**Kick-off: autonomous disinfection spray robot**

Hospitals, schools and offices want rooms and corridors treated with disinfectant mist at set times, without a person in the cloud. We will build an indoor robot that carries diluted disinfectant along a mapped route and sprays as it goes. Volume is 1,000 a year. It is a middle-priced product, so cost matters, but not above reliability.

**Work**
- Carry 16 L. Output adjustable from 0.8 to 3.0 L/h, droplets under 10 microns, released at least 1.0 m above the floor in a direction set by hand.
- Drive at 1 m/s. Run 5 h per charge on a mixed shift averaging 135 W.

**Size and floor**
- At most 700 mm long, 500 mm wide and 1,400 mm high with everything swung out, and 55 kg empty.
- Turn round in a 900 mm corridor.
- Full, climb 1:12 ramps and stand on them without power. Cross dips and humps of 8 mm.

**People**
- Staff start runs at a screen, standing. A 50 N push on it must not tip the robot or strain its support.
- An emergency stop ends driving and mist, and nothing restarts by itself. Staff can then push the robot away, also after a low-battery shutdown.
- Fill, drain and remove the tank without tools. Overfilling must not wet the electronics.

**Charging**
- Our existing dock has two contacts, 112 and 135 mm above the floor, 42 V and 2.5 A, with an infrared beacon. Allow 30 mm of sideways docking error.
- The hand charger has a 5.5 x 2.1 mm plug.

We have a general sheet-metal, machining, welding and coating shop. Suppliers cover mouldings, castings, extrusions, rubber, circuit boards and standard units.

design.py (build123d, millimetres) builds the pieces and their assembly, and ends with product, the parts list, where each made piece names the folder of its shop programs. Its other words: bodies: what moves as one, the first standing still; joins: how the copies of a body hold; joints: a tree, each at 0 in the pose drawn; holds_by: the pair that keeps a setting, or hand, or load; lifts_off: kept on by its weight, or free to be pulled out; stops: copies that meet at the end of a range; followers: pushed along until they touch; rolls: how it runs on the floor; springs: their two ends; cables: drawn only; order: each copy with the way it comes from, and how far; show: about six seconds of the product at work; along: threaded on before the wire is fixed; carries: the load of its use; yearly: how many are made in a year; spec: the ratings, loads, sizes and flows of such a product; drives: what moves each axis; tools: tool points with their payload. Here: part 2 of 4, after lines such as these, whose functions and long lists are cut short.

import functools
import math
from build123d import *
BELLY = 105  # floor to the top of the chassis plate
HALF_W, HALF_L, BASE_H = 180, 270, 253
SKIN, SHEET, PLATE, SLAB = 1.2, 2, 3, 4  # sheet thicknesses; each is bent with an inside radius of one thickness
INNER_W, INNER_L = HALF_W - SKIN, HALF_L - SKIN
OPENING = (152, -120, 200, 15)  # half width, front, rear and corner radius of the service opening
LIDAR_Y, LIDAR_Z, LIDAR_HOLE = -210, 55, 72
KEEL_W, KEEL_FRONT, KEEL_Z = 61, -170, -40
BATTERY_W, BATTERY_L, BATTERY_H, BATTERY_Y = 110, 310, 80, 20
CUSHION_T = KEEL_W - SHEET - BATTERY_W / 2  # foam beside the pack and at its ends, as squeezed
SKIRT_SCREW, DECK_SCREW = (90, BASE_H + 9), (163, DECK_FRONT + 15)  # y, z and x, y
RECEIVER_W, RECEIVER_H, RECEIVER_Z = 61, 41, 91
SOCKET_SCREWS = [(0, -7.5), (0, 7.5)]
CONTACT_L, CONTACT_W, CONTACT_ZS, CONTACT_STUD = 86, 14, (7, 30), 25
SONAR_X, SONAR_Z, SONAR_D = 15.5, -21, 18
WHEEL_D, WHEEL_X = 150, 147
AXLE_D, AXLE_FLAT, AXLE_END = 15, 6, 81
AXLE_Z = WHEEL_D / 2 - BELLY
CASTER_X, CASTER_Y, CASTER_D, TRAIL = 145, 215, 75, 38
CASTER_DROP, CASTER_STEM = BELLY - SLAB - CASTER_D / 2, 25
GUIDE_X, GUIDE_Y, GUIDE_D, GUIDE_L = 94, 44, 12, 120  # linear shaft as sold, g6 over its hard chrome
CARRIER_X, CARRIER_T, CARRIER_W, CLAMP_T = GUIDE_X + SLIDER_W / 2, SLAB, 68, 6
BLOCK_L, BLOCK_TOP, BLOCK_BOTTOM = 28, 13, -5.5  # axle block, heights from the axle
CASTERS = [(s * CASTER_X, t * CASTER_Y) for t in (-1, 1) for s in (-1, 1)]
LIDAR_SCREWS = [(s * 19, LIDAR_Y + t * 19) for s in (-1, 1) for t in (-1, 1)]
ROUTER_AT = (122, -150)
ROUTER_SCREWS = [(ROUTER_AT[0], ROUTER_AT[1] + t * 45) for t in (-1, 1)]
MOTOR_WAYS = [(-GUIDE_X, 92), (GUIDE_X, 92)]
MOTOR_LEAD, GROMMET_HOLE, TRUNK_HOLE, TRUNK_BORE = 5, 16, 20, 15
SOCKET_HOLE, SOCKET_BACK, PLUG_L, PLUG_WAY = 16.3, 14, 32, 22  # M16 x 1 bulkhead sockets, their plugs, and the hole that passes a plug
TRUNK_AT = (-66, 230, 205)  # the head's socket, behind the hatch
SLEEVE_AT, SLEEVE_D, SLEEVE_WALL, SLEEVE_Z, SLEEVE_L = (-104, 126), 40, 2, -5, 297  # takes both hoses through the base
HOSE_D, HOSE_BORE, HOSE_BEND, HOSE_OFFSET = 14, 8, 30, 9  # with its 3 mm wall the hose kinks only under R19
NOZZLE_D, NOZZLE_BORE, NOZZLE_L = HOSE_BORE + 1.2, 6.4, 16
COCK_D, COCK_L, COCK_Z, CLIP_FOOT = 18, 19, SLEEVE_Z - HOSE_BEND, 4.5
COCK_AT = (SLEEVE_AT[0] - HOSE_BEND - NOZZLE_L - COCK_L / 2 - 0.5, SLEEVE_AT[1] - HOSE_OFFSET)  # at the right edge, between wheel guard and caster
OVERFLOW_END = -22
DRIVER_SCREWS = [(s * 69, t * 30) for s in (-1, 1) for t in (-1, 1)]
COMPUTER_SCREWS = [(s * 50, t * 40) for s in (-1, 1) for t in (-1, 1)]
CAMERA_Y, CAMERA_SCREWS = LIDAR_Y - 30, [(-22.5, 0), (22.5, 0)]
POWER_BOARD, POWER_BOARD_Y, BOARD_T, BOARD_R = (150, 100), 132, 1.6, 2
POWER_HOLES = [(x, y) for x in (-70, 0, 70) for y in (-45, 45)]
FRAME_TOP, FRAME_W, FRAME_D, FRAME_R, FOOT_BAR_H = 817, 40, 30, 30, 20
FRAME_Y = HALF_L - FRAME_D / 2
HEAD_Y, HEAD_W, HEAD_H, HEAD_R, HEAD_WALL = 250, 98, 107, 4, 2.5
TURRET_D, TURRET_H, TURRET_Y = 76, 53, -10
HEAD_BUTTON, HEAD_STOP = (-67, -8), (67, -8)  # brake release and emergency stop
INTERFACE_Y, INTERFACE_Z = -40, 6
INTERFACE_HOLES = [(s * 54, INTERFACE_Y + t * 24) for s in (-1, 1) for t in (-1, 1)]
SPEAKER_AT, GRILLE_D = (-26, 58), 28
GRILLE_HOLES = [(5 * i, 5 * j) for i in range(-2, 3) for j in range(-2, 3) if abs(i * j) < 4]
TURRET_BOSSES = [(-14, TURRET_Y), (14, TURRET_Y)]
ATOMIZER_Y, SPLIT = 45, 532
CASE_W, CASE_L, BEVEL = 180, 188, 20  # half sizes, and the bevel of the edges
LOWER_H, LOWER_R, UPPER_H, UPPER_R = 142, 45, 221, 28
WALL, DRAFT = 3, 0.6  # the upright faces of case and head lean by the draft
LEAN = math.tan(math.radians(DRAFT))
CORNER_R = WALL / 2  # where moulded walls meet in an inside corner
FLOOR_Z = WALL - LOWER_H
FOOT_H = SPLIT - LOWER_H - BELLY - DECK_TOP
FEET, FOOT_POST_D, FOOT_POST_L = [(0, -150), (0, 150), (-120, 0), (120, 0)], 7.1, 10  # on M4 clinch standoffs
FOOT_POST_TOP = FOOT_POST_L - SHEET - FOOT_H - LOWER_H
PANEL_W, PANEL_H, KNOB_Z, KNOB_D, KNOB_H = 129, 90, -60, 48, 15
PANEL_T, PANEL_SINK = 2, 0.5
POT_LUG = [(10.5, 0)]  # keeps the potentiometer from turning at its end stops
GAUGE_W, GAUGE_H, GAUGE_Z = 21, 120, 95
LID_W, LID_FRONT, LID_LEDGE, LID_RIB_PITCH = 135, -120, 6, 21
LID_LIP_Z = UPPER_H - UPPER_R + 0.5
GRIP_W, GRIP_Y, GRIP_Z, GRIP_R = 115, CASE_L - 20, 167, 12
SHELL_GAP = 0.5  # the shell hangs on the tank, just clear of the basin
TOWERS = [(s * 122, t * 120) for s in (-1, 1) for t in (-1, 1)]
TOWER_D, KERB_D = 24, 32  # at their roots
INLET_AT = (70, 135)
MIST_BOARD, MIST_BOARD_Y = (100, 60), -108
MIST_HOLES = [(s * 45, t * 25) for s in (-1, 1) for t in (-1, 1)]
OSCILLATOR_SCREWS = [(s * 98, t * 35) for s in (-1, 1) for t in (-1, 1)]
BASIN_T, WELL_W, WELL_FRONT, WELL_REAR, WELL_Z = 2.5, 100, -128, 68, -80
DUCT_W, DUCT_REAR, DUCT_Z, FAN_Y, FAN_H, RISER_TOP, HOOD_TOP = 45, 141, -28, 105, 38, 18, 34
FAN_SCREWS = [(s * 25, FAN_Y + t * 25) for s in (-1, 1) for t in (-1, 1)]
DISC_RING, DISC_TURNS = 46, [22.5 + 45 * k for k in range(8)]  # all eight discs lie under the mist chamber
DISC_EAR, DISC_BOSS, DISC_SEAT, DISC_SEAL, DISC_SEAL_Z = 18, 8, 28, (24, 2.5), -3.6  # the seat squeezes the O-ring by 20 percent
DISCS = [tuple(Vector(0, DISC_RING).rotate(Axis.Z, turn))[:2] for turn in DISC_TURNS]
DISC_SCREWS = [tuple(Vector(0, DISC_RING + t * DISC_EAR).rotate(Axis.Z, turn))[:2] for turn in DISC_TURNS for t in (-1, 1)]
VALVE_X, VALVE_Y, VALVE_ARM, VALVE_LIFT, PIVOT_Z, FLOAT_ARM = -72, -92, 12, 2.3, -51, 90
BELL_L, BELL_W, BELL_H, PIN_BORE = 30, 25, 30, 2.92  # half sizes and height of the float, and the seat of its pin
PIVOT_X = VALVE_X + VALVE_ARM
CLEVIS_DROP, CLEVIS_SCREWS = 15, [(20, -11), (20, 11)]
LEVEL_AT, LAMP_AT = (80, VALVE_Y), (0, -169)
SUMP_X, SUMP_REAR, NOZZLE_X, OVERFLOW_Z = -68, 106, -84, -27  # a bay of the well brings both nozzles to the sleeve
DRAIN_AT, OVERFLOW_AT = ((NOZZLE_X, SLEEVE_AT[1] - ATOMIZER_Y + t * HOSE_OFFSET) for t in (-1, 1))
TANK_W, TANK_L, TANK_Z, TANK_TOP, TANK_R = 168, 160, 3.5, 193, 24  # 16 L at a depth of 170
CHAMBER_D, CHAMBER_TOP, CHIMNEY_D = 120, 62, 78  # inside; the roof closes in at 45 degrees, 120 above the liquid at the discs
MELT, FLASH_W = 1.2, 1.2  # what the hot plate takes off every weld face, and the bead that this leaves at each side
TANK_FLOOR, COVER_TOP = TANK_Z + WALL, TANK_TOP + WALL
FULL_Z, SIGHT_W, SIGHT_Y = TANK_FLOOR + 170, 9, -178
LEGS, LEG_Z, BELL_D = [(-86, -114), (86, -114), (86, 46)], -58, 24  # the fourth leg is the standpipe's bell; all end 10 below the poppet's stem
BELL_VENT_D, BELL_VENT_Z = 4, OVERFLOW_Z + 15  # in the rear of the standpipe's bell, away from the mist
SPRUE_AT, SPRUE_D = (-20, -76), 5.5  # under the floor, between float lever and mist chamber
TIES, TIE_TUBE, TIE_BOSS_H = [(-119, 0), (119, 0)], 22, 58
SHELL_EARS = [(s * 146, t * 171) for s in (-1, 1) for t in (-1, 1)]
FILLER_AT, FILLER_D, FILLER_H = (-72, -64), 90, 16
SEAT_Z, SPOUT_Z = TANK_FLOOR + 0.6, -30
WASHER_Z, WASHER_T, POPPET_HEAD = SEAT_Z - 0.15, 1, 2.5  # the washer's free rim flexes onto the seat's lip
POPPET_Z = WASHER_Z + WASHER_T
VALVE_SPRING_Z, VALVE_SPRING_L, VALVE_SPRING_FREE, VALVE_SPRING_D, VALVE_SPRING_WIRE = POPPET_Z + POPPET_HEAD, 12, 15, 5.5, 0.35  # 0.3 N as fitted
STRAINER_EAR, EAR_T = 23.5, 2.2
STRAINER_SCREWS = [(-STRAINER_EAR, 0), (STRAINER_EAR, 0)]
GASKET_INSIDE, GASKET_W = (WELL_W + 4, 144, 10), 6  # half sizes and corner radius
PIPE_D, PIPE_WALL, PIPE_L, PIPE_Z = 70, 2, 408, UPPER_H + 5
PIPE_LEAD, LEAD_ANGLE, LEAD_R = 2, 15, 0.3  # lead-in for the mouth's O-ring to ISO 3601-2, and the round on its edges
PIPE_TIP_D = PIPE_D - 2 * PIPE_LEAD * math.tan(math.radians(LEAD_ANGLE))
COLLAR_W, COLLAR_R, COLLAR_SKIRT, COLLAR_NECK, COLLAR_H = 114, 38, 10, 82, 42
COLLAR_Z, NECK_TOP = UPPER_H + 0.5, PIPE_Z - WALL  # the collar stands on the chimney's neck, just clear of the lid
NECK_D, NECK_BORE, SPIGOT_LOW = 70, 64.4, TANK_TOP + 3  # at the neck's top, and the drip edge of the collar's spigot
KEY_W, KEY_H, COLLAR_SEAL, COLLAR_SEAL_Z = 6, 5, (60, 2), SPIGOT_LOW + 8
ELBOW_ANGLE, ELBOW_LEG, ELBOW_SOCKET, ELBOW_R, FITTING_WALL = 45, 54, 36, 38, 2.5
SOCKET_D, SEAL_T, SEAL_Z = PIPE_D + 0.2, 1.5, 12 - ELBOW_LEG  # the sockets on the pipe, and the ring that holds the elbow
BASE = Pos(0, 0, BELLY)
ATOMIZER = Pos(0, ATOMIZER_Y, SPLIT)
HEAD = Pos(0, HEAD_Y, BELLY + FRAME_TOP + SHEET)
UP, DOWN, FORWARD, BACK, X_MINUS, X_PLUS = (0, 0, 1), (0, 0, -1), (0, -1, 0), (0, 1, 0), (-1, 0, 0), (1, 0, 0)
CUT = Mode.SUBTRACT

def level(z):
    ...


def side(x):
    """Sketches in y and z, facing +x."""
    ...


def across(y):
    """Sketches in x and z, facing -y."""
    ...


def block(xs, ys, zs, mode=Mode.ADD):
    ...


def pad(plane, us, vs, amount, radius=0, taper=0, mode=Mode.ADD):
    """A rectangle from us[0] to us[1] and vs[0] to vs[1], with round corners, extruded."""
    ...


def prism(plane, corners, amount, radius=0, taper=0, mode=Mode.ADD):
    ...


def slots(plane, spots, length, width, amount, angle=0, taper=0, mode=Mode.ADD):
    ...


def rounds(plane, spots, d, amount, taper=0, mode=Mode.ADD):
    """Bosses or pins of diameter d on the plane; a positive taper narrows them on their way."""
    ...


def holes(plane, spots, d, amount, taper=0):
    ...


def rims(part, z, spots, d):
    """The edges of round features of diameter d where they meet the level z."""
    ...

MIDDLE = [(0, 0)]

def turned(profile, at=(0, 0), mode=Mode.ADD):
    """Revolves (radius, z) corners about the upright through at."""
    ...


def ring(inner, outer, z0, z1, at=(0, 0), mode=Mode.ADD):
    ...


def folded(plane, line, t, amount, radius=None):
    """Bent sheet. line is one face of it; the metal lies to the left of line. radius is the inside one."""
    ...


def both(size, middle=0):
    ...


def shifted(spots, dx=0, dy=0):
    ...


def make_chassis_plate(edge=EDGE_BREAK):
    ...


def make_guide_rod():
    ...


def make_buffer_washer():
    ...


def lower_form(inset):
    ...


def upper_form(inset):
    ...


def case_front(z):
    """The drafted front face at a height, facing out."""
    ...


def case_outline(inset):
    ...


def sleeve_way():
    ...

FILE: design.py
def make_lower_housing():
    floor, face = level(FLOOR_Z), case_front(KNOB_Z)
    vents = [(x, -58) for x in range(-108, 109, 9)]
    with BuildPart() as housing:
        add(lower_form(0))
        add(lower_form(WALL), mode=CUT)
        block(both(CASE_W + 1), both(CASE_L + 1), (-BASIN_T, 1), CUT)
        # Hollow towers carry the basin
        rounds(floor, TOWERS, TOWER_D, -16 - FLOOR_Z, taper=2)
        holes(level(-LOWER_H), TOWERS, 19, LOWER_H - 19, taper=2)
        rounds(level(-16), TOWERS, 8, 16 - BASIN_T, taper=1)
        holes(level(-BASIN_T), TOWERS, 2.9, -13, taper=0.5)
        # Floor: board bosses, feet, a kerb round the socket, and air inlets between board and heat sink that also drain it
        mounts = shifted(MIST_HOLES, dy=MIST_BOARD_Y) + OSCILLATOR_SCREWS
        rounds(floor, mounts, 6.5, 9, taper=1)
        holes(level(FLOOR_Z + 9), mounts, 2.4, -9.5, taper=0.5)
        rounds(floor, FEET, 14, FOOT_POST_TOP - FLOOR_Z, taper=10)
        holes(level(FOOT_POST_TOP), FEET, FOOT_POST_D + 1.4, -LOWER_H - FOOT_POST_TOP, taper=1)
        slots(floor, vents, 28, 4, -WALL, angle=90, taper=3, mode=CUT)
        rounds(floor, [INLET_AT], KERB_D, 8, taper=1)
        holes(level(FLOOR_Z + 8), [INLET_AT], 26.5, -8 - WALL, taper=1)
        add(sleeve_way(), mode=CUT)
        fillet(rims(housing, FLOOR_Z, TOWERS, TOWER_D) + rims(housing, FLOOR_Z, [INLET_AT], KERB_D), CORNER_R)
        # Rim of the control panel, and the potentiometer's holes
        pad(face.offset(-0.5), both(PANEL_W / 2 + 3), both(PANEL_H / 2 + 3), 2, radius=5, taper=10)
        pad(face.offset(-PANEL_SINK), both(PANEL_W / 2 + 0.3), both(PANEL_H / 2 + 0.3), 3, radius=2, taper=-5, mode=CUT)
        holes(face, MIDDLE, 10.3, -WALL, taper=2)
        holes(face, POT_LUG, 3.3, -WALL, taper=2)
    return housing.part


def make_control_panel():
    with BuildPart() as panel:
        pad(level(0), both(PANEL_W / 2), both(PANEL_H / 2), PANEL_T, radius=2)
        holes(level(0), MIDDLE, 10.5, PANEL_T)
    return panel.part


def make_knob():
    """Pushed on a 6 mm split shaft, whose knurl cuts its own splines."""
    with BuildPart() as knob:
        rounds(level(0), MIDDLE, KNOB_D, KNOB_H, taper=2)
        chamfer(knob.edges().sort_by(Axis.Z)[-1], 1.5)
        holes(level(0), MIDDLE, KNOB_D - 5, KNOB_H - 2.5, taper=2)
        rounds(level(KNOB_H - 2.5), MIDDLE, 9.2, -6, taper=1)
        fillet(knob.edges().filter_by_position(Axis.Z, KNOB_H - 2.6, KNOB_H - 2.4).filter_by(GeomType.CIRCLE), CORNER_R)  # roots of skirt and hub
        holes(level(KNOB_H - 8.5), MIDDLE, 5.9, 6)
        turned([(19.7, KNOB_H - 0.5), (20.3, KNOB_H - 0.5), (20.5, KNOB_H), (19.5, KNOB_H)], mode=CUT)  # ring round the face
        slots(level(KNOB_H), [(0, -10.5)], 17, 2, -0.6, angle=90, taper=10, mode=CUT)  # pointer
    return knob.part


def make_foot():
    with BuildPart() as foot:
        ring(FOOT_POST_D + 0.1, 26, 0, FOOT_H)
    return foot.part


def make_basin():
    """Closes the dry bay. The well holds 35 mm of liquid over the discs; the blower feeds it through the duct behind.
    If the feed valve weeps, the standpipe in the well's bay takes the liquid to the floor 45 below the rim of the blower's riser."""
    floor, under = level(WELL_Z), level(WELL_Z - BASIN_T)
    clevis = shifted(CLEVIS_SCREWS, PIVOT_X, VALVE_Y)
    with BuildPart() as basin:
        prism(level(0), case_outline(WALL + 0.6), 6, taper=3)  # lip that locates the tank shell
        prism(level(0), case_outline(WALL + 2.6), 6, taper=-1, mode=CUT)
        for y in (-80, 80):  # gaps in it let a spill out
            block(both(CASE_W), both(5, y), (0, 6), CUT)
        prism(level(-BASIN_T), case_outline(1), BASIN_T, taper=1)
        for grow, mode in ((BASIN_T, Mode.ADD), (0, CUT)):
            pad(level(0), both(WELL_W + grow), (WELL_FRONT - grow, WELL_REAR + grow), WELL_Z - grow, radius=12 + grow, taper=1, mode=mode)
            pad(level(0), (-WELL_W - grow, SUMP_X + grow), (WELL_REAR - 40, SUMP_REAR + grow), WELL_Z - grow, radius=12 + grow, taper=1, mode=mode)
            pad(level(0), both(DUCT_W + grow), (WELL_REAR - 20, DUCT_REAR + grow), DUCT_Z - grow, radius=6 + grow, taper=1, mode=mode)
        x, y, r = GASKET_INSIDE
        pad(level(0), both(x), both(y), TANK_Z, radius=r, taper=3)  # this bead carries the tank's floor and sets the gasket's squeeze
        pad(level(0), both(x - 1.8), both(y - 1.8), TANK_Z, radius=r - 1.8, taper=-3, mode=CUT)
        # Blower: its riser ends under the tank's hood, out of reach of the well's surge
        rounds(level(DUCT_Z), [(0, FAN_Y)], 60, RISER_TOP - DUCT_Z, taper=1)
        holes(level(DUCT_Z - BASIN_T), [(0, FAN_Y)], 56, RISER_TOP - DUCT_Z + BASIN_T, taper=1)
        rounds(level(DUCT_Z), FAN_SCREWS, 7, 9, taper=1)
        holes(level(DUCT_Z - BASIN_T), FAN_SCREWS, 2.9, 9.5, taper=0.5)
        # Transducers: each O-ring seals in the bore of a sleeve, whatever the floor does, and the screws end in blind bosses
        holes(floor, DISCS, 17, -BASIN_T, taper=3)
        rounds(under, DISCS, DISC_SEAT + 4.6, 1 - DISC_BOSS, taper=1)
        holes(under, DISCS, DISC_SEAT, 1 - DISC_BOSS)
        holes(under.offset(1 - DISC_BOSS), DISCS, DISC_SEAT + 1, 1.3, taper=21)
        rounds(under, DISC_SCREWS, 6.5, -DISC_BOSS, taper=1)
        rounds(under, MIDDLE, 5.5, -NOZZLE_L, taper=DRAFT)  # the sprue is cut off here
        holes(under.offset(-DISC_BOSS), DISC_SCREWS, 2.4, DISC_BOSS + 0.5, taper=0.5)
        rounds(floor, clevis, 7, PIVOT_Z - CLEVIS_DROP - WELL_Z, taper=1)
        holes(level(PIVOT_Z - CLEVIS_DROP), clevis, 2.4, -13, taper=0.5)
        holes(floor, [LEVEL_AT], 8.3, -BASIN_T)
        # Standpipe, drain, and the nozzles for their hoses
        rounds(floor, [OVERFLOW_AT], 12, OVERFLOW_Z - WELL_Z, taper=DRAFT)
        rounds(under, [OVERFLOW_AT, DRAIN_AT], NOZZLE_D + 0.3, -NOZZLE_L, taper=DRAFT)
        holes(under.offset(-NOZZLE_L), [OVERFLOW_AT], NOZZLE_BORE, OVERFLOW_Z - WELL_Z + BASIN_T + NOZZLE_L, taper=-DRAFT)
        holes(under.offset(-NOZZLE_L), [DRAIN_AT], NOZZLE_BORE, BASIN_T + NOZZLE_L, taper=-DRAFT)
        # Blind bosses that guide the tank and take its two bolts, and kerbs that keep a spill from the screw holes
        rounds(level(0), TIES, 14, TIE_BOSS_H, taper=DRAFT)
        holes(level(TIE_BOSS_H), TIES, 7, -13)
        holes(level(-BASIN_T), TIES, 9, TIE_BOSS_H - 13, taper=1)
        rounds(level(0), TOWERS, 12, 3, taper=3)
        holes(level(0), TOWERS, 8.6, 3, taper=-3)
        holes(level(0), TOWERS, 5, -BASIN_T)
        holes(level(0), [LAMP_AT], 8.3, -BASIN_T)
    return basin.part


def make_basin_gasket():  # soft EPDM foam, 5 thick, squeezed to 3.5
    x, y, r = GASKET_INSIDE
    with BuildPart() as gasket:
        pad(level(0), both(x + GASKET_W), both(y + GASKET_W), 5, radius=r + GASKET_W)
        pad(level(0), both(x), both(y), 5, radius=r, mode=CUT)
    return gasket.part


def make_float_clevis():  # about the pivot
    low = -CLEVIS_DROP
    with BuildPart() as clevis:
        folded(side(-7), [(-7.5, 6), (-7.5, low), (7.5, low), (7.5, 6)], 1, 14)
        block((7, 15), both(4), (low, low + 1))
        pad(level(low), (14, 26), both(17), 1, radius=3)
        holes(level(low), CLEVIS_SCREWS, 3.3, 1)
        holes(across(7.5), MIDDLE, 3.3, 15)
    return clevis.part


def make_float_lever():  # about the pivot
    """An open bell that floats on its trapped air. When it sinks, the heel lifts the poppet with three times the force that holds it shut."""
    under = level(-5)
    with BuildPart() as lever:
        pad(under, (-VALVE_ARM - 4, FLOAT_ARM - BELL_L + 2), both(4), 3, radius=1, taper=1)
        pad(under, (0, FLOAT_ARM - BELL_L + 2), both(1.1), 9, radius=0.5, taper=1)
        with BuildSketch(across(6)):
            Circle(3.8)
            Polygon((-4, -5), (4, -5), (3.8, 0.1), (-3.8, 0.1), align=None)
        extrude(amount=12)
        with BuildSketch(across(3)):
            with Locations((-VALVE_ARM, 1)):
                Circle(2)
            Polygon((-VALVE_ARM - 2.2, -3), (-VALVE_ARM + 2.2, -3), (-VALVE_ARM + 2, 1.1), (-VALVE_ARM - 2, 1.1), align=None)
        extrude(amount=6)
        pad(under, both(BELL_L, FLOAT_ARM), both(BELL_W), BELL_H, radius=7, taper=1)
        pad(under, both(BELL_L - WALL, FLOAT_ARM), both(BELL_W - WALL), BELL_H - WALL, radius=7 - WALL, taper=1, mode=CUT)
        holes(across(6), MIDDLE, PIN_BORE, 12)
    return lever.part


def drafted(d, rise):
    """What is left of a diameter after a rise with draft."""
    return d - 2 * rise * LEAN


def tank_outline(size):
    """Sketches the tank's plan, grown by size, with the bay that brings a column of the liquid up to the level window."""
    RectangleRounded(2 * (TANK_W + size), 2 * (TANK_L + size), TANK_R + size)
    with Locations((0, SIGHT_Y + 20)):
        RectangleRounded(2 * (SIGHT_W + size), 2 * (20 + size), 5 + size)


def chimney_profile(grow, top):
    """Radius and height of the mist chamber, its roof and the chimney, inside or outside."""
    wide, narrow = drafted(CHAMBER_D, CHAMBER_TOP - TANK_Z) / 2, CHIMNEY_D / 2
    eaves = CHAMBER_TOP + grow * math.tan(math.radians(22.5))
    throat = eaves + wide - narrow
    return [(0, TANK_Z), (CHAMBER_D / 2 + grow, TANK_Z), (wide + grow, eaves), (narrow + grow, throat), (drafted(CHIMNEY_D, top - throat) / 2 + grow, top), (0, top)]


RIM_FLARE = (TANK_TOP - TANK_Z) * LEAN
CHIMNEY_RIM, TUBE_RIM = 2 * chimney_profile(WALL, TANK_TOP)[-2][0], drafted(TIE_TUBE, TANK_TOP - TANK_FLOOR)  # outside, at the weld
SHOULDER_Z = TANK_TOP - WALL


def tank_moulding(melt):
    """Rim, chimney and both tubes end in one plane, higher by melt than they are once the cover is welded on."""
    top = TANK_TOP + melt
    valve, floor, under, high = [(VALVE_X, VALVE_Y)], level(TANK_FLOOR), level(TANK_Z), top - TANK_FLOOR
    with BuildPart() as tank:
        pad(under, both(TANK_W), both(TANK_L), high + WALL, radius=TANK_R, taper=-DRAFT)
        fillet(tank.faces().sort_by(Axis.Z)[0].edges(), 1.5 * WALL + 0.5)
        # A bay brings a column of the liquid up to the level window, over the lamp
        pad(under, both(SIGHT_W), (SIGHT_Y, 10 - TANK_L), high + WALL, radius=5, taper=-DRAFT)
        pad(floor, both(TANK_W - WALL), both(TANK_L - WALL), high, radius=TANK_R - WALL, taper=-DRAFT, mode=CUT)
        fillet(tank.faces().filter_by(Plane.XY).sort_by(Axis.Z)[1].edges(), 0.5 * WALL + 0.5)
        pad(floor, both(SIGHT_W - WALL), (SIGHT_Y + WALL, 15 - TANK_L), high, radius=5 - WALL, taper=-DRAFT, mode=CUT)
        # Two ribs keep the floor from sagging at the valve, and damp the last litres; the liquid passes round their ends
        slots(floor, [(0, -68), (0, 24)], 280, 2.2, 40, taper=DRAFT)
        # Mist chamber and chimney: the jets rise free, and all the air passes up between them
        turned(chimney_profile(WALL, top))
        turned(chimney_profile(0, SHOULDER_Z - WALL), mode=CUT)
        holes(level(SHOULDER_Z), MIDDLE, CHIMNEY_RIM - 2 * WALL, top - SHOULDER_Z, taper=-DRAFT)  # the flash has room between weld face and neck
        # The neck takes the collar's spigot, and two notches in it the collar's keys
        rounds(level(NECK_TOP), MIDDLE, NECK_D, SHOULDER_Z - NECK_TOP, taper=-DRAFT)
        holes(level(NECK_TOP), MIDDLE, NECK_BORE, SHOULDER_Z - WALL - NECK_TOP, taper=DRAFT)
        holes(level(NECK_TOP), MIDDLE, NECK_BORE + 1.6, -2.4, taper=20)
        pad(level(NECK_TOP), both(KEY_W / 2 + 0.2), both(NECK_D), -KEY_H - 0.5, taper=3, mode=CUT)
        # Hood over the blower's riser, and tubes for the two bolts
        pad(floor, both(DUCT_W + WALL), (WELL_REAR, DUCT_REAR + WALL), HOOD_TOP - TANK_Z, radius=6 + WALL, taper=1)
        pad(under, both(DUCT_W), (WELL_REAR + WALL, DUCT_REAR), HOOD_TOP - TANK_Z, radius=6, taper=1, mode=CUT)
        rounds(floor, TIES, TIE_TUBE, high, taper=DRAFT)
        holes(under, TIES, TIE_TUBE - 5, high + WALL, taper=DRAFT)
        # The skirt locates the tank in the well, and is the baffle that turns the air down onto the liquid
        pad(under, both(WELL_W - 1), (WELL_FRONT + 1, WELL_REAR - 1), -12, radius=11, taper=1.5)
        pad(under, both(WELL_W - 3.2), (WELL_FRONT + 3.2, WELL_REAR - 3.2), -12, radius=8.8, taper=-1, mode=CUT)
        slots(under, [(-150, 0), (150, 0)], 270, 2.2, -TANK_Z, angle=90, taper=1)  # runners
        slots(under, [(x, t * 15) for x, _ in TIES for t in (-1, 1)], 12, 2.2, -TANK_Z, angle=90, taper=1)  # take the bolts' pull to the basin
        # Set down, it stands on four legs with its valve shut
        rounds(under, LEGS, 16, LEG_Z - TANK_Z, taper=DRAFT)
        holes(level(LEG_Z), LEGS, 11.4, TANK_Z - LEG_Z, taper=DRAFT)
        # One of them hangs over the standpipe and dips into the liquid: it shields the overflow from the mist
        rounds(under, [OVERFLOW_AT], BELL_D, LEG_Z - TANK_Z, taper=DRAFT)
        holes(level(LEG_Z), [OVERFLOW_AT], BELL_D - 4.6, TANK_Z - LEG_Z, taper=DRAFT)
        # The melt enters through the floor, far from the weld faces; the sprue is cut off level with the legs, and hangs free in the well
        rounds(under, [SPRUE_AT], SPRUE_D, LEG_Z - TANK_Z, taper=DRAFT)
        # Valve: guide, seat and blind bosses for the strainer
        rounds(under, valve, 12.5, SPOUT_Z - TANK_Z, taper=DRAFT)
        turned([(5.6, TANK_FLOOR), (7, TANK_FLOOR), (6.6, SEAT_Z), (6, SEAT_Z)], valve[0])
        holes(floor, valve, 8.2, SPOUT_Z - TANK_FLOOR, taper=DRAFT)
        rounds(under, shifted(STRAINER_SCREWS, *valve[0]), 6.5, -7.5, taper=1)
        holes(floor, shifted(STRAINER_SCREWS, *valve[0]), 2.4, -8.5, taper=0.5)
    return tank.part


def vented_tank(melt):
    """A hole in the standpipe's bell lets air in, so that a surge can't start the overflow as a siphon."""
    x, y = OVERFLOW_AT
    with BuildPart() as tank:
        add(tank_moulding(melt))
        holes(across(y), [(x, BELL_VENT_Z)], BELL_VENT_D, -BELL_D)
    return tank.part


def make_tank():
    """As welded: what melted off rim, chimney and tubes lies beside them as flash."""
    high = MELT * WALL / (2 * FLASH_W)
    with BuildSketch() as hollow:
        tank_outline(RIM_FLARE - WALL - FLASH_W)
    with BuildPart() as tank:
        add(vented_tank(0))
        with BuildSketch(level(TANK_TOP)):
            tank_outline(RIM_FLARE + FLASH_W)
            add(hollow.sketch, mode=CUT)
        extrude(amount=-high)
        for place, d, wall in (((0, 0), CHIMNEY_RIM, WALL), *((tie, TUBE_RIM, 2.5) for tie in TIES)):
            ring(d - 2 * (wall + FLASH_W), d + 2 * FLASH_W, TANK_TOP - high * wall / WALL, TANK_TOP, place)
    return tank.part


def make_tank_cover():
    """Lies on the tank's rim, chimney and tubes, and is butt welded to all four in one stroke. Its ears carry the shell."""
    with BuildPart() as cover:
        with BuildSketch():
            tank_outline(RIM_FLARE + FLASH_W + 0.3)
        extrude(amount=WALL)
        slots(level(0), [(x, y - math.copysign(13, y)) for x, y in SHELL_EARS], 38, 12, WALL, angle=90)
        holes(level(0), SHELL_EARS, 4, WALL)
        holes(level(0), MIDDLE, NECK_D + 1.2, WALL)
        holes(level(0), TIES, 7.5, WALL)
        holes(level(0), [FILLER_AT], FILLER_D + 0.4, WALL)
    return cover.part


def make_poppet():  # from the underside of its head
    length = POPPET_Z - PIVOT_Z - 3
    with BuildPart() as stem:
        rounds(level(0), MIDDLE, 7.5, -length, taper=DRAFT)
        for s in (-1, 1):  # four flutes pass the liquid
            for t in (-1, 1):
                pad(level(-length), both(3, s * 3.6), both(3, t * 3.6), length - 2, taper=0.5, mode=CUT)
    with BuildPart() as poppet:
        rounds(level(0), MIDDLE, 9, POPPET_HEAD, taper=2)
        rounds(level(POPPET_HEAD), MIDDLE, 4.2, VALVE_SPRING_L - VALVE_LIFT, taper=1)
        add(stem.part)
    return poppet.part


def make_valve_washer():
    with BuildPart() as washer:
        ring(6.8, 15, 0, WASHER_T)
    return washer.part


def make_valve_spring():
    with BuildPart() as spring:
        ring(VALVE_SPRING_D - 2 * VALVE_SPRING_WIRE, VALVE_SPRING_D, 0, VALVE_SPRING_L)
    return spring.part


def strainer_slits():
    with BuildPart() as slits:
        with BuildSketch(level(-1)):
            with PolarLocations(16.5, 8, start_angle=22.5):
                RectangleRounded(11, 1.6, 0.5)
        extrude(amount=22, taper=-3)
    return slits.part


def make_strainer():
    """Guards the valve, seats its spring and ends its lift. Its slits run down to the floor, so that the tank empties. Grit is held back by the sieve in the filler."""
    top = VALVE_SPRING_Z + VALVE_SPRING_L - TANK_FLOOR
    with BuildPart() as strainer:
        turned([(0, 0), (19.1, 0), (19, 3), (9.5, top + 1.8), (0, top + 1.8)])
        slots(level(0), MIDDLE, 2 * STRAINER_EAR + 9, 9, EAR_T, taper=2)
        turned([(0, 0), (17.2, 0), (17.1, 2.4), (8.4, top), (0, top)], mode=CUT)
        holes(level(EAR_T), STRAINER_SCREWS, 3.4, -EAR_T, taper=3)
        add(strainer_slits(), mode=CUT)
    return strainer.part


def grip_form(grow):
    """The recess for fingers under the lid's rear edge, or its walls."""
    with BuildPart() as form:
        pad(level(GRIP_Z - grow), both(LID_W + grow), (GRIP_Y - grow, CASE_L + 10), UPPER_H - GRIP_Z + grow, taper=-DRAFT)
        fillet([edge for edge in form.faces().sort_by(Axis.Z)[0].edges().filter_by(Axis.Y)], GRIP_R + grow)
        fillet(form.faces().sort_by(Axis.Y)[0].edges().sort_by(Axis.Z)[:-1], CORNER_R + grow)
    return form.part


def lid_way():
    """Room in which the lid wraps down at the rear."""
    with BuildPart() as way:
        pad(level(UPPER_H - 2 * WALL), both(LID_W + 0.5), (CASE_L - 32, CASE_L + 12), 2 * WALL + 1, taper=-DRAFT)
    return way.part


def make_tank_shell():
    """Screwed to the tank's cover. With the lid off, the rim of its opening is the handhold for both."""
    face, seat = case_front(GAUGE_Z), level(UPPER_H - WALL)
    with BuildPart() as hollow:
        add(upper_form(WALL))
        add(grip_form(WALL), mode=CUT)
        fillet(hollow.edges(Select.NEW), CORNER_R)
    with BuildPart() as bosses:
        rounds(level(COVER_TOP), SHELL_EARS, 7, UPPER_H - COVER_TOP, taper=-DRAFT)
        holes(level(COVER_TOP), SHELL_EARS, 2.9, 16, taper=0.5)
        add(upper_form(WALL - 1), mode=Mode.INTERSECT)
    with BuildPart() as shell:
        add(upper_form(0))
        add(hollow.part, mode=CUT)
        block(both(CASE_W + 1), both(CASE_L + 1), (0, SHELL_GAP), CUT)
        add(bosses.part)
        pad(seat, both(LID_W + 3.5), (LID_FRONT - 3.5, CASE_L - 31), -WALL, radius=6, taper=3)  # ledge for the lid
        pad(seat, both(LID_W + 0.5), (LID_FRONT - 0.5, GRIP_Y), WALL, radius=4.5, taper=-3, mode=CUT)
        pad(seat, both(LID_W - LID_LEDGE), (LID_FRONT + LID_LEDGE, GRIP_Y - 5), -WALL, radius=6, taper=-3, mode=CUT)
        add(lid_way(), mode=CUT)
        add(grip_form(0), mode=CUT)
        slots(face, MIDDLE, GAUGE_H + 0.5, GAUGE_W + 0.5, -1.5, angle=90, taper=3, mode=CUT)
        slots(face, MIDDLE, GAUGE_H - 6, GAUGE_W - 6, -WALL, angle=90, taper=3, mode=CUT)
    return shell.part


def make_level_window():
    with BuildPart() as pane:
        slots(level(0), MIDDLE, GAUGE_H, GAUGE_W, 1.5, angle=90)
    return pane.part

def make_lid():
    top, field = level(UPPER_H), Pos(0, 20)
    with BuildPart() as apron:  # the back of the grip
        pad(level(GRIP_Z + 1), both(GRIP_W), both(0.7, GRIP_Y + 2.2), UPPER_H - GRIP_Z, taper=-0.5)
        fillet(apron.faces().sort_by(Axis.Z)[0].edges().filter_by(Axis.Y), GRIP_R)
        add(upper_form(WALL - 1), mode=Mode.INTERSECT)
    with BuildPart() as lid:
        pad(level(LID_LIP_Z), both(LID_W), (LID_FRONT, CASE_L + 10), UPPER_R, radius=4, taper=DRAFT)
        add(upper_form(0), mode=Mode.INTERSECT)
        add(upper_form(WALL), mode=CUT)
        add(apron.part)
        with BuildSketch(top):  # bead line
            with Locations(field):
                RectangleRounded(2 * LID_W - 19, 261, 3)
                RectangleRounded(2 * LID_W - 22, 258, 1.5, mode=CUT)
        extrude(amount=-0.6, mode=CUT)
        with BuildSketch(top):  # diagonal ribs inside it
            with Locations(field * Rot(0, 0, -45)), GridLocations(0, LID_RIB_PITCH, 1, 17):
                Rectangle(360, 5)
            with Locations(field):
                Rectangle(2 * LID_W - 26, 254, mode=Mode.INTERSECT)
        extrude(amount=-0.4, mode=CUT)
        holes(top, MIDDLE, 72, -WALL, taper=3)
    return lid.part


def collar_form(inset):
    """A rounded square on the lid that closes in to a circle at the pipe."""
    sections = [(0, COLLAR_W, COLLAR_R), (COLLAR_SKIRT - inset / 3, COLLAR_W - 0.6, COLLAR_R - 0.3), (COLLAR_H - 2 * inset, COLLAR_NECK + 2 * inset, COLLAR_NECK / 2 - 0.5 + 0.4 * inset)]
    with BuildPart() as form:
        for z, width, radius in sections:
            with BuildSketch(level(z)):
                RectangleRounded(width - 2 * inset, width - 2 * inset, radius - inset)
        loft(ruled=True)
    return form.part


def make_collar():
    """Takes the pipe in a tapered socket. Its spigot plugs into the chimney's neck, so that condensate drips back inside;
    an O-ring seals and holds it, and two keys take the torque of turning the mouth. Spigot and keys are"""
    r, stop, seat, low, rim = SOCKET_D / 2, PIPE_Z - COLLAR_Z, NECK_TOP - COLLAR_Z, SPIGOT_LOW - COLLAR_Z, COLLAR_H - WALL
    outer, bore = drafted(NECK_BORE, seat - low) / 2 - 0.15, NECK_BORE / 2 - 3.3
    seal, cord = COLLAR_SEAL_Z - COLLAR_Z, COLLAR_SEAL[1]
    root = drafted(NECK_BORE, NECK_TOP - COLLAR_SEAL_Z) / 2 - 0.84 * cord  # 16 percent of squeeze
    with BuildPart() as collar:
        add(collar_form(0))
        add(collar_form(WALL), mode=CUT)
        turned([(0, low), (outer - 1, low), (outer, low + 2.5), (NECK_BORE / 2 - 0.15, seat), (r + 2.7, seat), (r + 3.2, rim), (0, rim)])
        pad(level(seat), both(KEY_W / 2), both(NECK_D / 2 - 0.1), -KEY_H, radius=0.5, taper=3)
        turned([(0, low), (drafted(2 * bore, seat - low) / 2, low), (bore, seat - 1), (r - PIPE_WALL, stop), (r, stop), (r + 0.35, rim - 0.7), (r + 1, rim), (r + 3.6, rim), (r + 3.8, COLLAR_H), (0, COLLAR_H)], mode=CUT)
        turned([(root, seal - 0.65 * cord), (r, seal - 0.8 * cord), (r, seal + 0.8 * cord), (root, seal + 0.65 * cord)], mode=CUT)
    return collar.part


def make_mist_pipe():
    """Both ends have the lead-in, so it fits either way up."""
    r, tip, bore = PIPE_D / 2, PIPE_TIP_D / 2, PIPE_D / 2 - PIPE_WALL
    with BuildPart() as pipe:
        turned([(bore, 0), (tip, 0), (r, PIPE_LEAD), (r, PIPE_L - PIPE_LEAD), (tip, PIPE_L), (bore, PIPE_L)])
        fillet(pipe.edges().filter_by(GeomType.CIRCLE).sort_by(SortBy.RADIUS)[2:], LEAD_R)
    return pipe.part


def bare_board(size, mounting):
    with BuildPart() as board:
        pad(level(0), both(size[0] / 2), both(size[1] / 2), BOARD_T, radius=BOARD_R)
        holes(level(0), mounting, 3.2, BOARD_T)
    return board.part


def make_power_board():
    return bare_board(POWER_BOARD, POWER_HOLES)


def make_mist_board():
    return bare_board(MIST_BOARD, MIST_HOLES)


# ================================================================ bought units
def make_hub_stator():
    """Axle with its flat, and the wound stator. The hub motor's axis is z, pointing outboard."""
    end, shoulder = AXLE_END - WHEEL_X, CARRIER_X + CARRIER_T - WHEEL_X
    with BuildPart() as stator:
        turned([(0, end), (7.5, end), (7.5, shoulder), (11, shoulder), (11, -24), (7.5, -24), (7.5, -12), (10, -12), (10, -3), (30, -3), (30, -10), (51.3, -10),
                (51.3, 10), (30, 10), (30, 3), (10, 3), (10, 12), (7.5, 12), (7.5, 20.5), (0, 20.5)])
        block(both(8), (-8, -AXLE_FLAT), (end, shoulder), CUT)
    return stator.part


def make_hub_rotor():
    with BuildPart() as rotor:
        turned([(7.6, -23), (50, -23), (58, -20), (58, 20), (50, 23), (0, 23), (0, 21), (16, 21), (16, 12), (19, 12), (19, 18), (52, 16), (52, -16), (19, -18),
                (19, -12), (16, -12), (16, -21), (7.6, -21)])
    return rotor.part


def make_hub_bearing():  # 6002-2RS
    with BuildPart() as bearing:
        ring(15.06, 32, 0, 9)
    return bearing.part


def make_hub_encoder():
    with BuildPart() as encoder:
        ring(44, 80, -14, -10)
    return encoder.part


def make_hub_brake():
    with BuildPart() as brake:
        turned([(20, 3), (29.9, 3), (29.9, 10), (45, 10), (45, 15.5), (20, 15.5)])
    return brake.part


def make_drive_tyre():
    with BuildPart() as tyre:
        ring(116, WHEEL_D, -22, 22)
        fillet(tyre.edges().filter_by(GeomType.CIRCLE).sort_by(SortBy.RADIUS)[-2:], 12)
    return tyre.part


def make_caster_stem():
    with BuildPart() as stem:
        turned([(0, CASTER_STEM), (6, CASTER_STEM), (6, 0), (25, 0), (25, -8), (10, -8), (10, -17.1), (14, -17.1), (14, -20), (0, -20)])
    return stem.part


def make_caster_fork():
    low = -CASTER_DROP - 9
    with BuildPart() as fork:
        slots(level(-8.1), [(0, 40)], 134, 54, low + 8.1, angle=90)
        with BuildSketch(side(-30)):
            with BuildLine():
                Polyline((-28, -24), (-28, -8), (TRAIL + 19, -8), (TRAIL + 19, low), (TRAIL - 8, low))
                ThreePointArc((TRAIL - 8, low), (-5, -55), (-28, -24))
            make_face()
        extrude(amount=60, mode=Mode.INTERSECT)
        holes(level(-17), MIDDLE, 46, low)
        block(both(16), (0, 70), (-22, low - 1), CUT)
        holes(level(-8), MIDDLE, 20.1, -9)
        rounds(side(-27), [(TRAIL, -CASTER_DROP)], 8, 54)
        for s in (-1, 1):
            rounds(side(s * 27), [(TRAIL, -CASTER_DROP)], 11, s * 3)
    return fork.part


def make_caster_wheel():
    with BuildPart() as wheel:
        ring(8.1, CASTER_D, -14, 14)
        fillet(wheel.edges().filter_by(GeomType.CIRCLE).sort_by(SortBy.RADIUS)[-2:], 12)
        ring(8.1, 18, -15.8, 15.8)
    return wheel.part


def make_battery():
    with BuildPart() as pack:
        pad(level(0), both(BATTERY_W / 2), both(BATTERY_L / 2), BATTERY_H, radius=5)
    return pack.part


def make_servo_driver():
    with BuildPart() as driver:
        pad(level(0), both(75), both(48.5), 3, radius=2)
        pad(level(3), both(62), both(46), 28, radius=2)
        holes(level(0), DRIVER_SCREWS, 4.5, 3)
    return driver.part


def make_computer():
    with BuildPart() as computer:
        pad(level(0), both(67), both(55), 38, radius=4)
        slots(level(38), [(x, 0) for x in range(-54, 55, 12)], 130, 7, -8, angle=90, mode=CUT)
        holes(level(0), COMPUTER_SCREWS, 3, 7)
    return computer.part


def make_router():
    with BuildPart() as router:
        pad(level(0), both(26), both(38), 22, radius=3)
        pad(level(0), both(12), both(51), SHEET, radius=3)
        holes(level(0), shifted(ROUTER_SCREWS, -ROUTER_AT[0], -ROUTER_AT[1]), 4.5, SHEET)
    return router.part


def make_lidar():
    with BuildPart() as lidar:
        turned([(0, 0), (34, 0), (34, 46), (26, 46), (26, 90), (24, 92), (0, 92)])
        holes(level(0), shifted(LIDAR_SCREWS, dy=-LIDAR_Y), 3, 7)
    return lidar.part


def make_depth_camera():
    with BuildPart() as camera:
        slots(level(0), MIDDLE, 90, 25, 25)
        holes(level(0), CAMERA_SCREWS, 3, 4)
    return camera.part


def make_ranger():
    with BuildPart() as ranger:
        pad(level(-SKIN), both(30), both(13), -14, radius=2)
        for s in (-1, 1):
            turned([(0, -SKIN), (SONAR_D / 2, -SKIN), (SONAR_D / 2, 3), (SONAR_D / 2 - 2, 3), (SONAR_D / 2 - 2, 0), (0, 0)], (s * SONAR_X, 0))
    return ranger.part


def make_dock_receiver():
    w, h = RECEIVER_W / 2, RECEIVER_H / 2
    with BuildPart() as receiver:
        pad(level(0), both(w), both(h), 1, radius=1)
        pad(level(0), both(w - 2.2), both(h - 2.2), -20, radius=1)
        for s in (-1, 1):  # snap lugs
            prism(across(6), [(s * (w - 2.5), -SKIN - 0.05), (s * (w - 1.3), -SKIN - 0.05), (s * (w - 2.5), -7)], 12)
    return receiver.part


def panel_switch(thread, bezel, height, length):
    with BuildPart() as switch:
        turned([(0, -length), (thread / 2 - 1.5, -length), (thread / 2 - 1.5, -12), (thread / 2, -12), (thread / 2, 0), (bezel / 2, 0), (bezel / 2 - 1, height),
                (thread / 2 - 2, height), (thread / 2 - 2, height + 0.5), (0, height + 0.5)])
    return switch.part


def make_stop_switch():
    return panel_switch(22, 29, 9, 38)


def make_stop_mushroom():
    with BuildPart() as mushroom:
        turned([(0, 9.5), (8, 9.5), (8, 14), (16, 14), (16, 21), (13, 23.5), (0, 24.5)])
    return mushroom.part


def make_power_button():
    return panel_switch(22, 27, 2.5, 32)


def make_head_button():
    return panel_switch(16, 19, 1.5, 26)


def make_charging_socket():
    """5.5 x 2.1 DC socket; its tapped flange lies behind the panel."""
    with BuildPart() as socket:
        turned([(0, -13), (4.5, -13), (4.5, -SKIN), (4, -SKIN), (4, 0.5), (0, 0.5)])
        slots(level(-SKIN), MIDDLE, 21, 10, -3, angle=90)
        holes(level(0.5), MIDDLE, 5.7, -9.5)
        holes(level(-SKIN), SOCKET_SCREWS, 2, -3)
    return socket.part


def make_bulkhead_socket():
    """Sealed under its flange, which lies on the wired side of the sheet."""
    with BuildPart() as socket:
        turned([(0, -SOCKET_BACK), (7.5, -SOCKET_BACK), (7.5, -3), (10, -3), (10, 0), (8, 0), (8, 12), (5, 12), (5, 3), (0, 3)])
    return socket.part


def make_bulkhead_plug():
    with BuildPart() as plug:
        turned([(0, 4), (4.9, 4), (4.9, 12), (8, 12), (8, 6.5), (9.7, 6.5), (9.7, 18), (8, 19), (8, PLUG_L), (0, PLUG_L)])
    return plug.part


def make_edge_seal():
    """Grips the edge of the service opening and stands 18 above the cover, as a dam."""
    width, front, rear, radius = OPENING
    with BuildPart() as seal:
        for grow, z0, z1, mode in ((6, -SKIN - 2, -SKIN, Mode.ADD), (6, 0, 2, Mode.ADD), (0, -SKIN, 18, Mode.ADD), (-2.5, -SKIN - 2, 18, CUT)):
            pad(level(z0), both(width + grow), (front - grow, rear + grow), z1 - z0, radius=radius + grow, mode=mode)
    return seal.part


def hose(*corners):
    with BuildPart() as tube:
        with BuildLine() as way:
            FilletPolyline(*corners, radius=HOSE_BEND)
        with BuildSketch(Plane(corners[0], z_dir=DOWN)):
            Circle(HOSE_D / 2)
            Circle(HOSE_BORE / 2, mode=CUT)
        sweep(path=way.wire())
    return tube.part


BASE_Z = BELLY - SPLIT


def down_the_sleeve(nozzle, end):
    """From a nozzle, by two bends of 45 degrees, into the sleeve and down to a height in the base."""
    x, y = nozzle
    top = WELL_Z - BASIN_T - 0.5
    knee = top - NOZZLE_L - HOSE_BEND * math.tan(math.radians(22.5))
    return [(x, y, top), (x, y, knee), (SLEEVE_AT[0], y, knee - x + SLEEVE_AT[0]), (SLEEVE_AT[0], y, BASE_Z + end)]


def make_overflow_hose():
    """It falls all the way, and ends inboard of the tyre's track."""
    return hose(*down_the_sleeve(OVERFLOW_AT, OVERFLOW_END))


def make_drain_hose():
    """63 of it hangs free under the sleeve, and reaches out to the cock at the chassis' edge."""
    return hose(*down_the_sleeve(DRAIN_AT, COCK_Z), (COCK_AT[0] + COCK_L / 2, DRAIN_AT[1], BASE_Z + COCK_Z))


def make_cock_body():
    """About its plug. The outlet faces outboard, and takes a hose to a bucket: the well's floor stands 450 high."""
    end = COCK_L / 2 + NOZZLE_L
    with BuildPart() as body:
        rounds(side(-COCK_L / 2), MIDDLE, COCK_D, COCK_L)
        rounds(side(end), MIDDLE, NOZZLE_D, -end - COCK_L / 2 - 11)
        holes(side(end), MIDDLE, NOZZLE_BORE, -2 * end)
        holes(level(-COCK_D / 2), MIDDLE, 11.1, 15.5)
    return body.part


def make_cock_plug():
    """Shut as drawn; its lever turns outboard to open. Open, the cock passes through the sleeve on its hose."""
    with BuildPart() as plug:
        rounds(level(-11), MIDDLE, 11, 17.4)
        slots(level(-11), [(0, 8)], 27, 11, -4, angle=90)
        holes(across(6), MIDDLE, NOZZLE_BORE, 12)
    return plug.part


def make_cock_clip():
    """About the cock that it holds, with its foot under the chassis."""
    r, foot, half = COCK_D / 2, -SLAB - COCK_Z, 7
    with BuildPart() as clip:
        pad(side(-half), both(r + 2), (0, foot), 2 * half, radius=1)
        rounds(side(-half), MIDDLE, COCK_D + 4, 2 * half)
        pad(side(-half), both(r - 2), (r + 3, foot - CLIP_FOOT), 2 * half, radius=1, mode=CUT)
        holes(side(-half), MIDDLE, COCK_D, 2 * half)
        prism(side(-half), [(0.6 - r, 0), (0.6 - r, -4), (-r - 2, -r - 2), (r + 2, -r - 2), (r - 0.6, -4), (r - 0.6, 0)], 2 * half, mode=CUT)
        holes(level(0), MIDDLE, 8.4, foot - CLIP_FOOT)
        holes(level(foot), MIDDLE, 4.5, -CLIP_FOOT)
    return clip.part


def make_filler_neck():
    r = FILLER_D / 2
    with BuildPart() as neck:
        turned([(r - 3, -WALL), (r, -WALL), (r, 0), (r + 6, 0), (r + 6, 2), (r, 2), (r, FILLER_H), (r - 3, FILLER_H)])
    return neck.part


def make_filler_sieve():
    """Its floor is the 16 L mark. The gauze in its windows isn't drawn"""
    r, low = FILLER_D / 2 - 3.5, FULL_Z - COVER_TOP
    with BuildPart() as sieve:
        turned([(0, low - 1.5), (r, low - 1.5), (r, FILLER_H), (r + 3, FILLER_H), (r + 3, FILLER_H + 1), (r - 1.5, FILLER_H + 1), (r - 1.5, low), (0, low)])
        with Locations((0, 0, low + 9)), PolarLocations(r, 6):
            Box(12, 30, 14, mode=CUT)
    return sieve.part


def make_filler_cap():
    r, roof = FILLER_D / 2, FILLER_H + 1
    with BuildPart() as cap:
        turned([(r, 4), (r + 3, 4), (r + 3, roof + 2.5), (0.75, roof + 2.5), (0.75, roof), (r, roof)])
        with Locations((0, 0, (roof + 6.5) / 2)), PolarLocations(r + 3, 12):
            Cylinder(1, roof - 1.5)
    return cap.part


def grommet(bore, hole, wall):
    with BuildPart() as rubber:
        ring(bore, hole + 3, -2, wall + 2)
        ring(hole, hole + 4, 0, wall, mode=CUT)
    return rubber.part


def make_ring_terminal():
    with BuildPart() as terminal:
        ring(4.3, 8, 0, 0.8)
        block((-9, -3), both(2), (0, 0.8))
        rounds(side(-8), [(0, 2)], 4, -8)
    return terminal.part


def make_touchscreen():
    with BuildPart() as screen:
        pad(level(0), both(92), both(55), 1.8, radius=4)
        pad(level(0), both(82), (-47, 49), -5.5, radius=3)
    return screen.part


def make_interface_board():
    with BuildPart() as board:
        pad(level(0), both(58), both(28), BOARD_T, radius=2)
        pad(level(BOARD_T), both(44), both(22), 9)
        holes(level(0), shifted(INTERFACE_HOLES, dy=-INTERFACE_Y), 3.2, BOARD_T)
    return board.part


def make_ceiling_camera():
    with BuildPart() as camera:
        pad(level(0), both(18), both(16), -BOARD_T, radius=2)
        rounds(level(0), MIDDLE, 14, 11.5)
        holes(level(0), shifted(TURRET_BOSSES, dy=-TURRET_Y), 3.2, -BOARD_T)
    return camera.part


def make_speaker():
    with BuildPart() as speaker:
        turned([(16, 0), (20, 0), (20, 3), (11, 9), (11, 15), (0, 15), (0, 5), (8, 5)])
    return speaker.part


def make_speaker_grille():
    with BuildPart() as grille:
        rounds(level(0), MIDDLE, GRILLE_D, -3)
        holes(level(0), GRILLE_HOLES, 2.5, -3)
    return grille.part


def make_antenna():
    with BuildPart() as antenna:
        pad(level(0), both(25), both(6), 1, radius=1)
    return antenna.part


def make_transducer():
    """Holder with a 20 mm disc and a groove round it for the O-ring; its face lies on the basin's underside."""
    ears, r, root = [(0, -DISC_EAR), (0, DISC_EAR)], DISC_SEAT / 2 - 0.1, DISC_SEAL[0] / 2
    upper, lower = DISC_SEAL_Z + 1.65, DISC_SEAL_Z - 1.65
    with BuildPart() as holder:
        turned([(0, -1), (8, -1), (8, 0), (r - 0.5, 0), (r, -0.5), (r, upper), (root, upper), (root, lower), (r, lower), (r, -10), (0, -10)])
        slots(level(-8), MIDDLE, 2 * DISC_EAR + 8, 9, -2, angle=90)
        holes(level(-8), ears, 3.3, -2)
    return holder.part


def o_ring(bore, t):
    with BuildPart() as seal:
        Torus((bore + t) / 2, t / 2)
    return seal.part


def make_oscillator():
    """Eight-channel transducer driver on its finned heat sink."""
    with BuildPart() as driver:
        pad(level(0), both(103), both(40), 2, radius=2)
        pad(level(2), both(90), both(40), 17)
        slots(level(3), [(x, 0) for x in range(-80, 81, 10)], 100, 6, 8, angle=90, mode=CUT)
        block((90, 96), both(33), (11, 19))  # sockets of the transducers
        holes(level(0), OSCILLATOR_SCREWS, 3.4, 2)
    return driver.part


def make_blower_frame():
    with BuildPart() as frame:
        pad(level(0), both(30), both(30), -FAN_H, radius=4)
        holes(level(0), MIDDLE, 57, -FAN_H)
        holes(level(0), shifted(FAN_SCREWS, dy=-FAN_Y), 4.3, -FAN_H)
        for angle in (0, 90):
            slots(level(0), MIDDLE, 59, 3, -2.5, angle=angle)
        turned([(0, 0), (13, 0), (13, -2.5), (10, -2.5), (10, -31), (0, -31)])
    return frame.part


def make_blower_rotor():
    with BuildPart() as rotor:
        turned([(10.05, -3), (13, -3), (13, -35), (0, -35), (0, -31.1), (10.05, -31.1)])
        with Locations((0, 0, -FAN_H / 2)), PolarLocations(19.3, 7):
            Box(14.5, 24, 1, rotation=(60, 0, 0))
    return rotor.part


def make_level_switch():
    with BuildPart() as switch:
        turned([(0, -13), (4, -13), (4, 0), (8, 0), (8, 4), (3.5, 4), (3.5, 10), (9, 10), (9, 26), (3.5, 26), (3.5, 32), (0, 32)])
    return switch.part


def make_potentiometer():
    with BuildPart() as pot:
        turned([(0, -WALL - 12), (12, -WALL - 12), (12, -WALL), (5, -WALL), (5, 7), (3.03, 7), (3.03, -WALL - 6), (0, -WALL - 6)])
        rounds(level(-WALL), POT_LUG, 2.8, 2)
    return pot.part


def make_potentiometer_shaft():
    with BuildPart() as shaft:
        rounds(level(-WALL - 6), MIDDLE, 6, WALL + 20.5)
        block(both(4), both(0.5), (7.5, 15), CUT)
    return shaft.part


def make_lamp():
    with BuildPart() as lamp:
        turned([(0, -12), (4, -12), (4, 0), (5, 0), (5, 2), (3, 3), (0, 3)])
    return lamp.part


def elbow_half(hollow):
    """The lower half of the elbow, or of its bore, from the mitre down; the two axes meet at the origin."""
    w, bend = FITTING_WALL, PIPE_D / 2 - 2 if hollow else ELBOW_R
    r, start = PIPE_D / 2 - w * hollow, -bend * math.tan(math.radians(ELBOW_ANGLE / 2))
    step, socket = ELBOW_SOCKET - ELBOW_LEG - w * hollow, SOCKET_D / 2
    if hollow:
        profile = [(r + 0.1, step), (socket, step), (socket, 1 - ELBOW_LEG), (socket + 0.9, -ELBOW_LEG)]
    else:
        profile = [(r, step), (r + w, step), (r + w, -ELBOW_LEG)]
    with BuildPart() as half:
        turned([(0, start), (r, start), *profile, (0, -ELBOW_LEG)])
        with BuildSketch(level(start)):
            Circle(r)
        revolve(axis=Axis((0, -bend, start), X_PLUS), revolution_arc=ELBOW_ANGLE / 2)
    return half.part


MITRE = Plane((0, 0, 0), z_dir=(0, -math.sin(math.radians(ELBOW_ANGLE / 2)), math.cos(math.radians(ELBOW_ANGLE / 2))))


def make_mouth_elbow():
    with BuildPart() as elbow:
        add(elbow_half(False))
        add(elbow_half(True), mode=CUT)
        mirror(about=MITRE)
        ring(SOCKET_D - 1, PIPE_D + 1.78 * SEAL_T, SEAL_Z - 1.1, SEAL_Z + 1.1, mode=CUT)  # 11 percent of squeeze, so that one hand turns it
    return elbow.part


# ================================================================ standard parts
@functools.cache
def button_screw(d, length):
    head, high = {2: (3.5, 1.3), 3: (5.7, 1.65), 4: (7.6, 2.2), 5: (9.5, 2.75), 6: (10.5, 3.3)}[d]
    with BuildPart() as screw:
        turned([(0, -length), (0.4 * d, -length), (d / 2, 0.1 * d - length), (d / 2, 0), (head / 2, 0), (head / 2, 0.15 * high), (0.4 * head, 0.6 * high), (0.22 * head, high), (0, high)])
        hex_socket(high, 0.62 * d, 0.6 * high)
    return screw.part


def hex_socket(z, across_flats, depth):
    with BuildSketch(level(z)) as socket:
        RegularPolygon(across_flats / 2, 6, major_radius=False)
    extrude(socket.sketch, -depth, mode=CUT)


def make_countersunk_screw():
    with BuildPart() as screw:
        turned([(0, -8), (1.2, -8), (1.5, -7.7), (1.5, -1.86), (3.36, 0), (0, 0)])
        hex_socket(0, 2, 1.1)
    return screw.part


def make_flanged_screw():
    with BuildPart() as screw:
        add(button_screw(6, 16))
        ring(6, 13.6, 0, 1.2)
    return screw.part


def make_cap_screw():
    with BuildPart() as screw:
        turned([(0, -6), (1.2, -6), (1.5, -5.7), (1.5, 0), (2.75, 0), (2.75, 3), (0, 3)])
        hex_socket(3, 2.5, 1.5)
    return screw.part


def make_thumb_screw():
    with BuildPart() as screw:
        turned([(0, -150), (2.4, -150), (3, -149.4), (3, 0), (5, 0), (5, 5), (9, 5), (9, 10), (0, 10)])
    return screw.part


@functools.cache
def tapping_screw(d, length):
    head, high = {2.9: (5.5, 2.4), 3.5: (6.6, 2.9)}[d]
    with BuildPart() as screw:
        turned([(0, -length), (0.1 * d, -length), (d / 2, 0.8 * d - length), (d / 2, 0), (head / 2, 0), (head / 2, 0.55 * high), (0.33 * head, high), (0, high)])
    return screw.part


@functools.cache
def nut(d, across_flats, height):
    with BuildPart() as part:
        with BuildSketch():
            RegularPolygon(across_flats / 2, 6, major_radius=False)
            Circle(d / 2, mode=CUT)
        extrude(amount=height)
    return part.part


@functools.cache
def clinch_nut(d):
    shank, body, high = {3: (4.2, 6.3, 1.5), 4: (5.4, 7.9, 2)}[d]
    with BuildPart() as part:
        turned([(d / 2, -0.9), (shank / 2, -0.9), (shank / 2, 0), (body / 2, 0), (body / 2, high), (d / 2, high)])
    return part.part


def make_insert():
    with BuildPart() as part:
        ring(6, 7, -10, 0)
    return part.part


@functools.cache
def sleeve(bore, d, length):
    """Washers, bushes, clips, standoffs, studs and pins."""
    with BuildPart() as part:
        ring(bore, d, 0, length)
    return part.part


def at(frame, point, way=UP):
    """A place in a frame, with the piece's z along way."""
    return frame * Plane(point, x_dir=BACK if way[0] else X_PLUS, z_dir=way).location


def over(frame, spots, z, way=UP):
    return [at(frame, (x, y, z), way) for x, y in spots]


def on_rear(x, z, out=0):
    return BASE * Plane((x, HALF_L + out, z), x_dir=X_MINUS, z_dir=BACK).location


# The robot faces -y, so its left is +x. What is placed by SIDES has its left copy first.
SIDES = [BASE, BASE * Rot(0, 0, 180)]
HUBS = [at(s, (WHEEL_X, 0, AXLE_Z), X_PLUS) for s in SIDES]
SEATS = [s * Pos(CARRIER_X - BLOCK_L / 2, 0, AXLE_Z) for s in SIDES]
CARRIERS = [s * Pos(CARRIER_X, 0, AXLE_Z) for s in SIDES]
RODS = [s * Pos(GUIDE_X, t * GUIDE_Y, 0) for s in SIDES for t in (-1, 1)]
SWIVELS = [BASE * Pos(x, y, -SLAB) * Rot(0, 0, 180 * (y > 0)) for x, y in CASTERS]
CASTER_AXLES = [at(s, (0, TRAIL, -CASTER_DROP), X_PLUS) for s in SWIVELS]
UPRIGHTS = [s * Pos(HALF_W - FRAME_W / 2, t * FRAME_Y, BASE_H) for s, t in zip(SIDES, (1, -1))]
STOP_BUTTON = HEAD * Pos(*HEAD_STOP, HEAD_H)
FLIP = Rot(180, 0, 0)
TERMINALS = [at(BASE, (-CONTACT_STUD, INNER_L - 3 - 3.2, z), FORWARD) for z in CONTACT_ZS]  # each lies between two nuts, so no plastic is in its clamp
DIAL = ATOMIZER * case_front(KNOB_Z).location
PIVOT = ATOMIZER * Pos(PIVOT_X, VALVE_Y, PIVOT_Z)
VALVE = ATOMIZER * Pos(VALVE_X, VALVE_Y, 0)
FAN = ATOMIZER * Pos(0, FAN_Y, DUCT_Z - BASIN_T)
POWER_BOARD_Z, MOUNT_Z, DISC_Z, CAMERA_Z = GUIDE_L + 10, FLOOR_Z + 9, WELL_Z - BASIN_T, HEAD_H + TURRET_H - 13.5
STOPS = [BASE * Pos(0, BATTERY_Y, KEEL_Z + SHEET) * Rot(0, 0, turn) * Pos(0, BATTERY_L / 2 + CUSHION_T, 0) for turn in (0, 180)]
CUSHIONS = [*(at(stop, (0, 0, 42), FORWARD) for stop in STOPS), *(at(BASE, (s * (KEEL_W - SHEET), BATTERY_Y + t * 100, KEEL_Z + 16), (-s, 0, 0)) for s in (1, -1) for t in (-1, 1))]
LUGS = [s * Pos(HALF_W - SHEET, t * y, BASE_H) for y in (SKIRT_SCREW[0], DECK_SCREW[1]) for s, t in zip(SIDES, (1, -1))]
TRUNK_SOCKET, INLET = at(BASE, TRUNK_AT, X_PLUS) * Pos(0, 0, -SHEET), ATOMIZER * Pos(*INLET_AT, -LOWER_H - FOOT_H) * FLIP
HOLDERS = [ATOMIZER * Rot(0, 0, turn) * Pos(0, DISC_RING, DISC_Z) for turn in DISC_TURNS]
COCK, FILLER = BASE * Pos(*COCK_AT, COCK_Z), ATOMIZER * Pos(*FILLER_AT, COVER_TOP)

if __name__ == "__main__":
    m3x6, m3x8, m4x6, m4x8, m6x16 = (button_screw(*size) for size in ((3, 6), (3, 8), (4, 6), (4, 8), (6, 16)))
    small_tapper, large_tapper, flanged = tapping_screw(2.9, 9.5), tapping_screw(3.5, 13), make_flanged_screw()

    def copies(piece, places):
        return [place * piece for place in places]

    assembly = Compound(children=[
        BASE * make_chassis_plate(),  # Chassis plate-1
        *copies(make_caster_stem(), SWIVELS),  # Caster stem
        *copies(make_caster_fork(), SWIVELS),  # Caster fork
        *copies(make_caster_wheel(), CASTER_AXLES),  # Caster wheel
        *copies(nut(12, 18, 14.4), over(BASE, CASTERS, 0)),  # Caster nut
        *copies(grommet(MOTOR_LEAD, GROMMET_HOLE, SLAB), over(BASE, MOTOR_WAYS, -SLAB) + over(BASE, MOTOR_WAYS, GUIDE_L)),  # Grommet
        *copies(make_guide_rod(), RODS),  # Guide rod
        *copies(make_buffer_washer(), RODS),  # Buffer washer
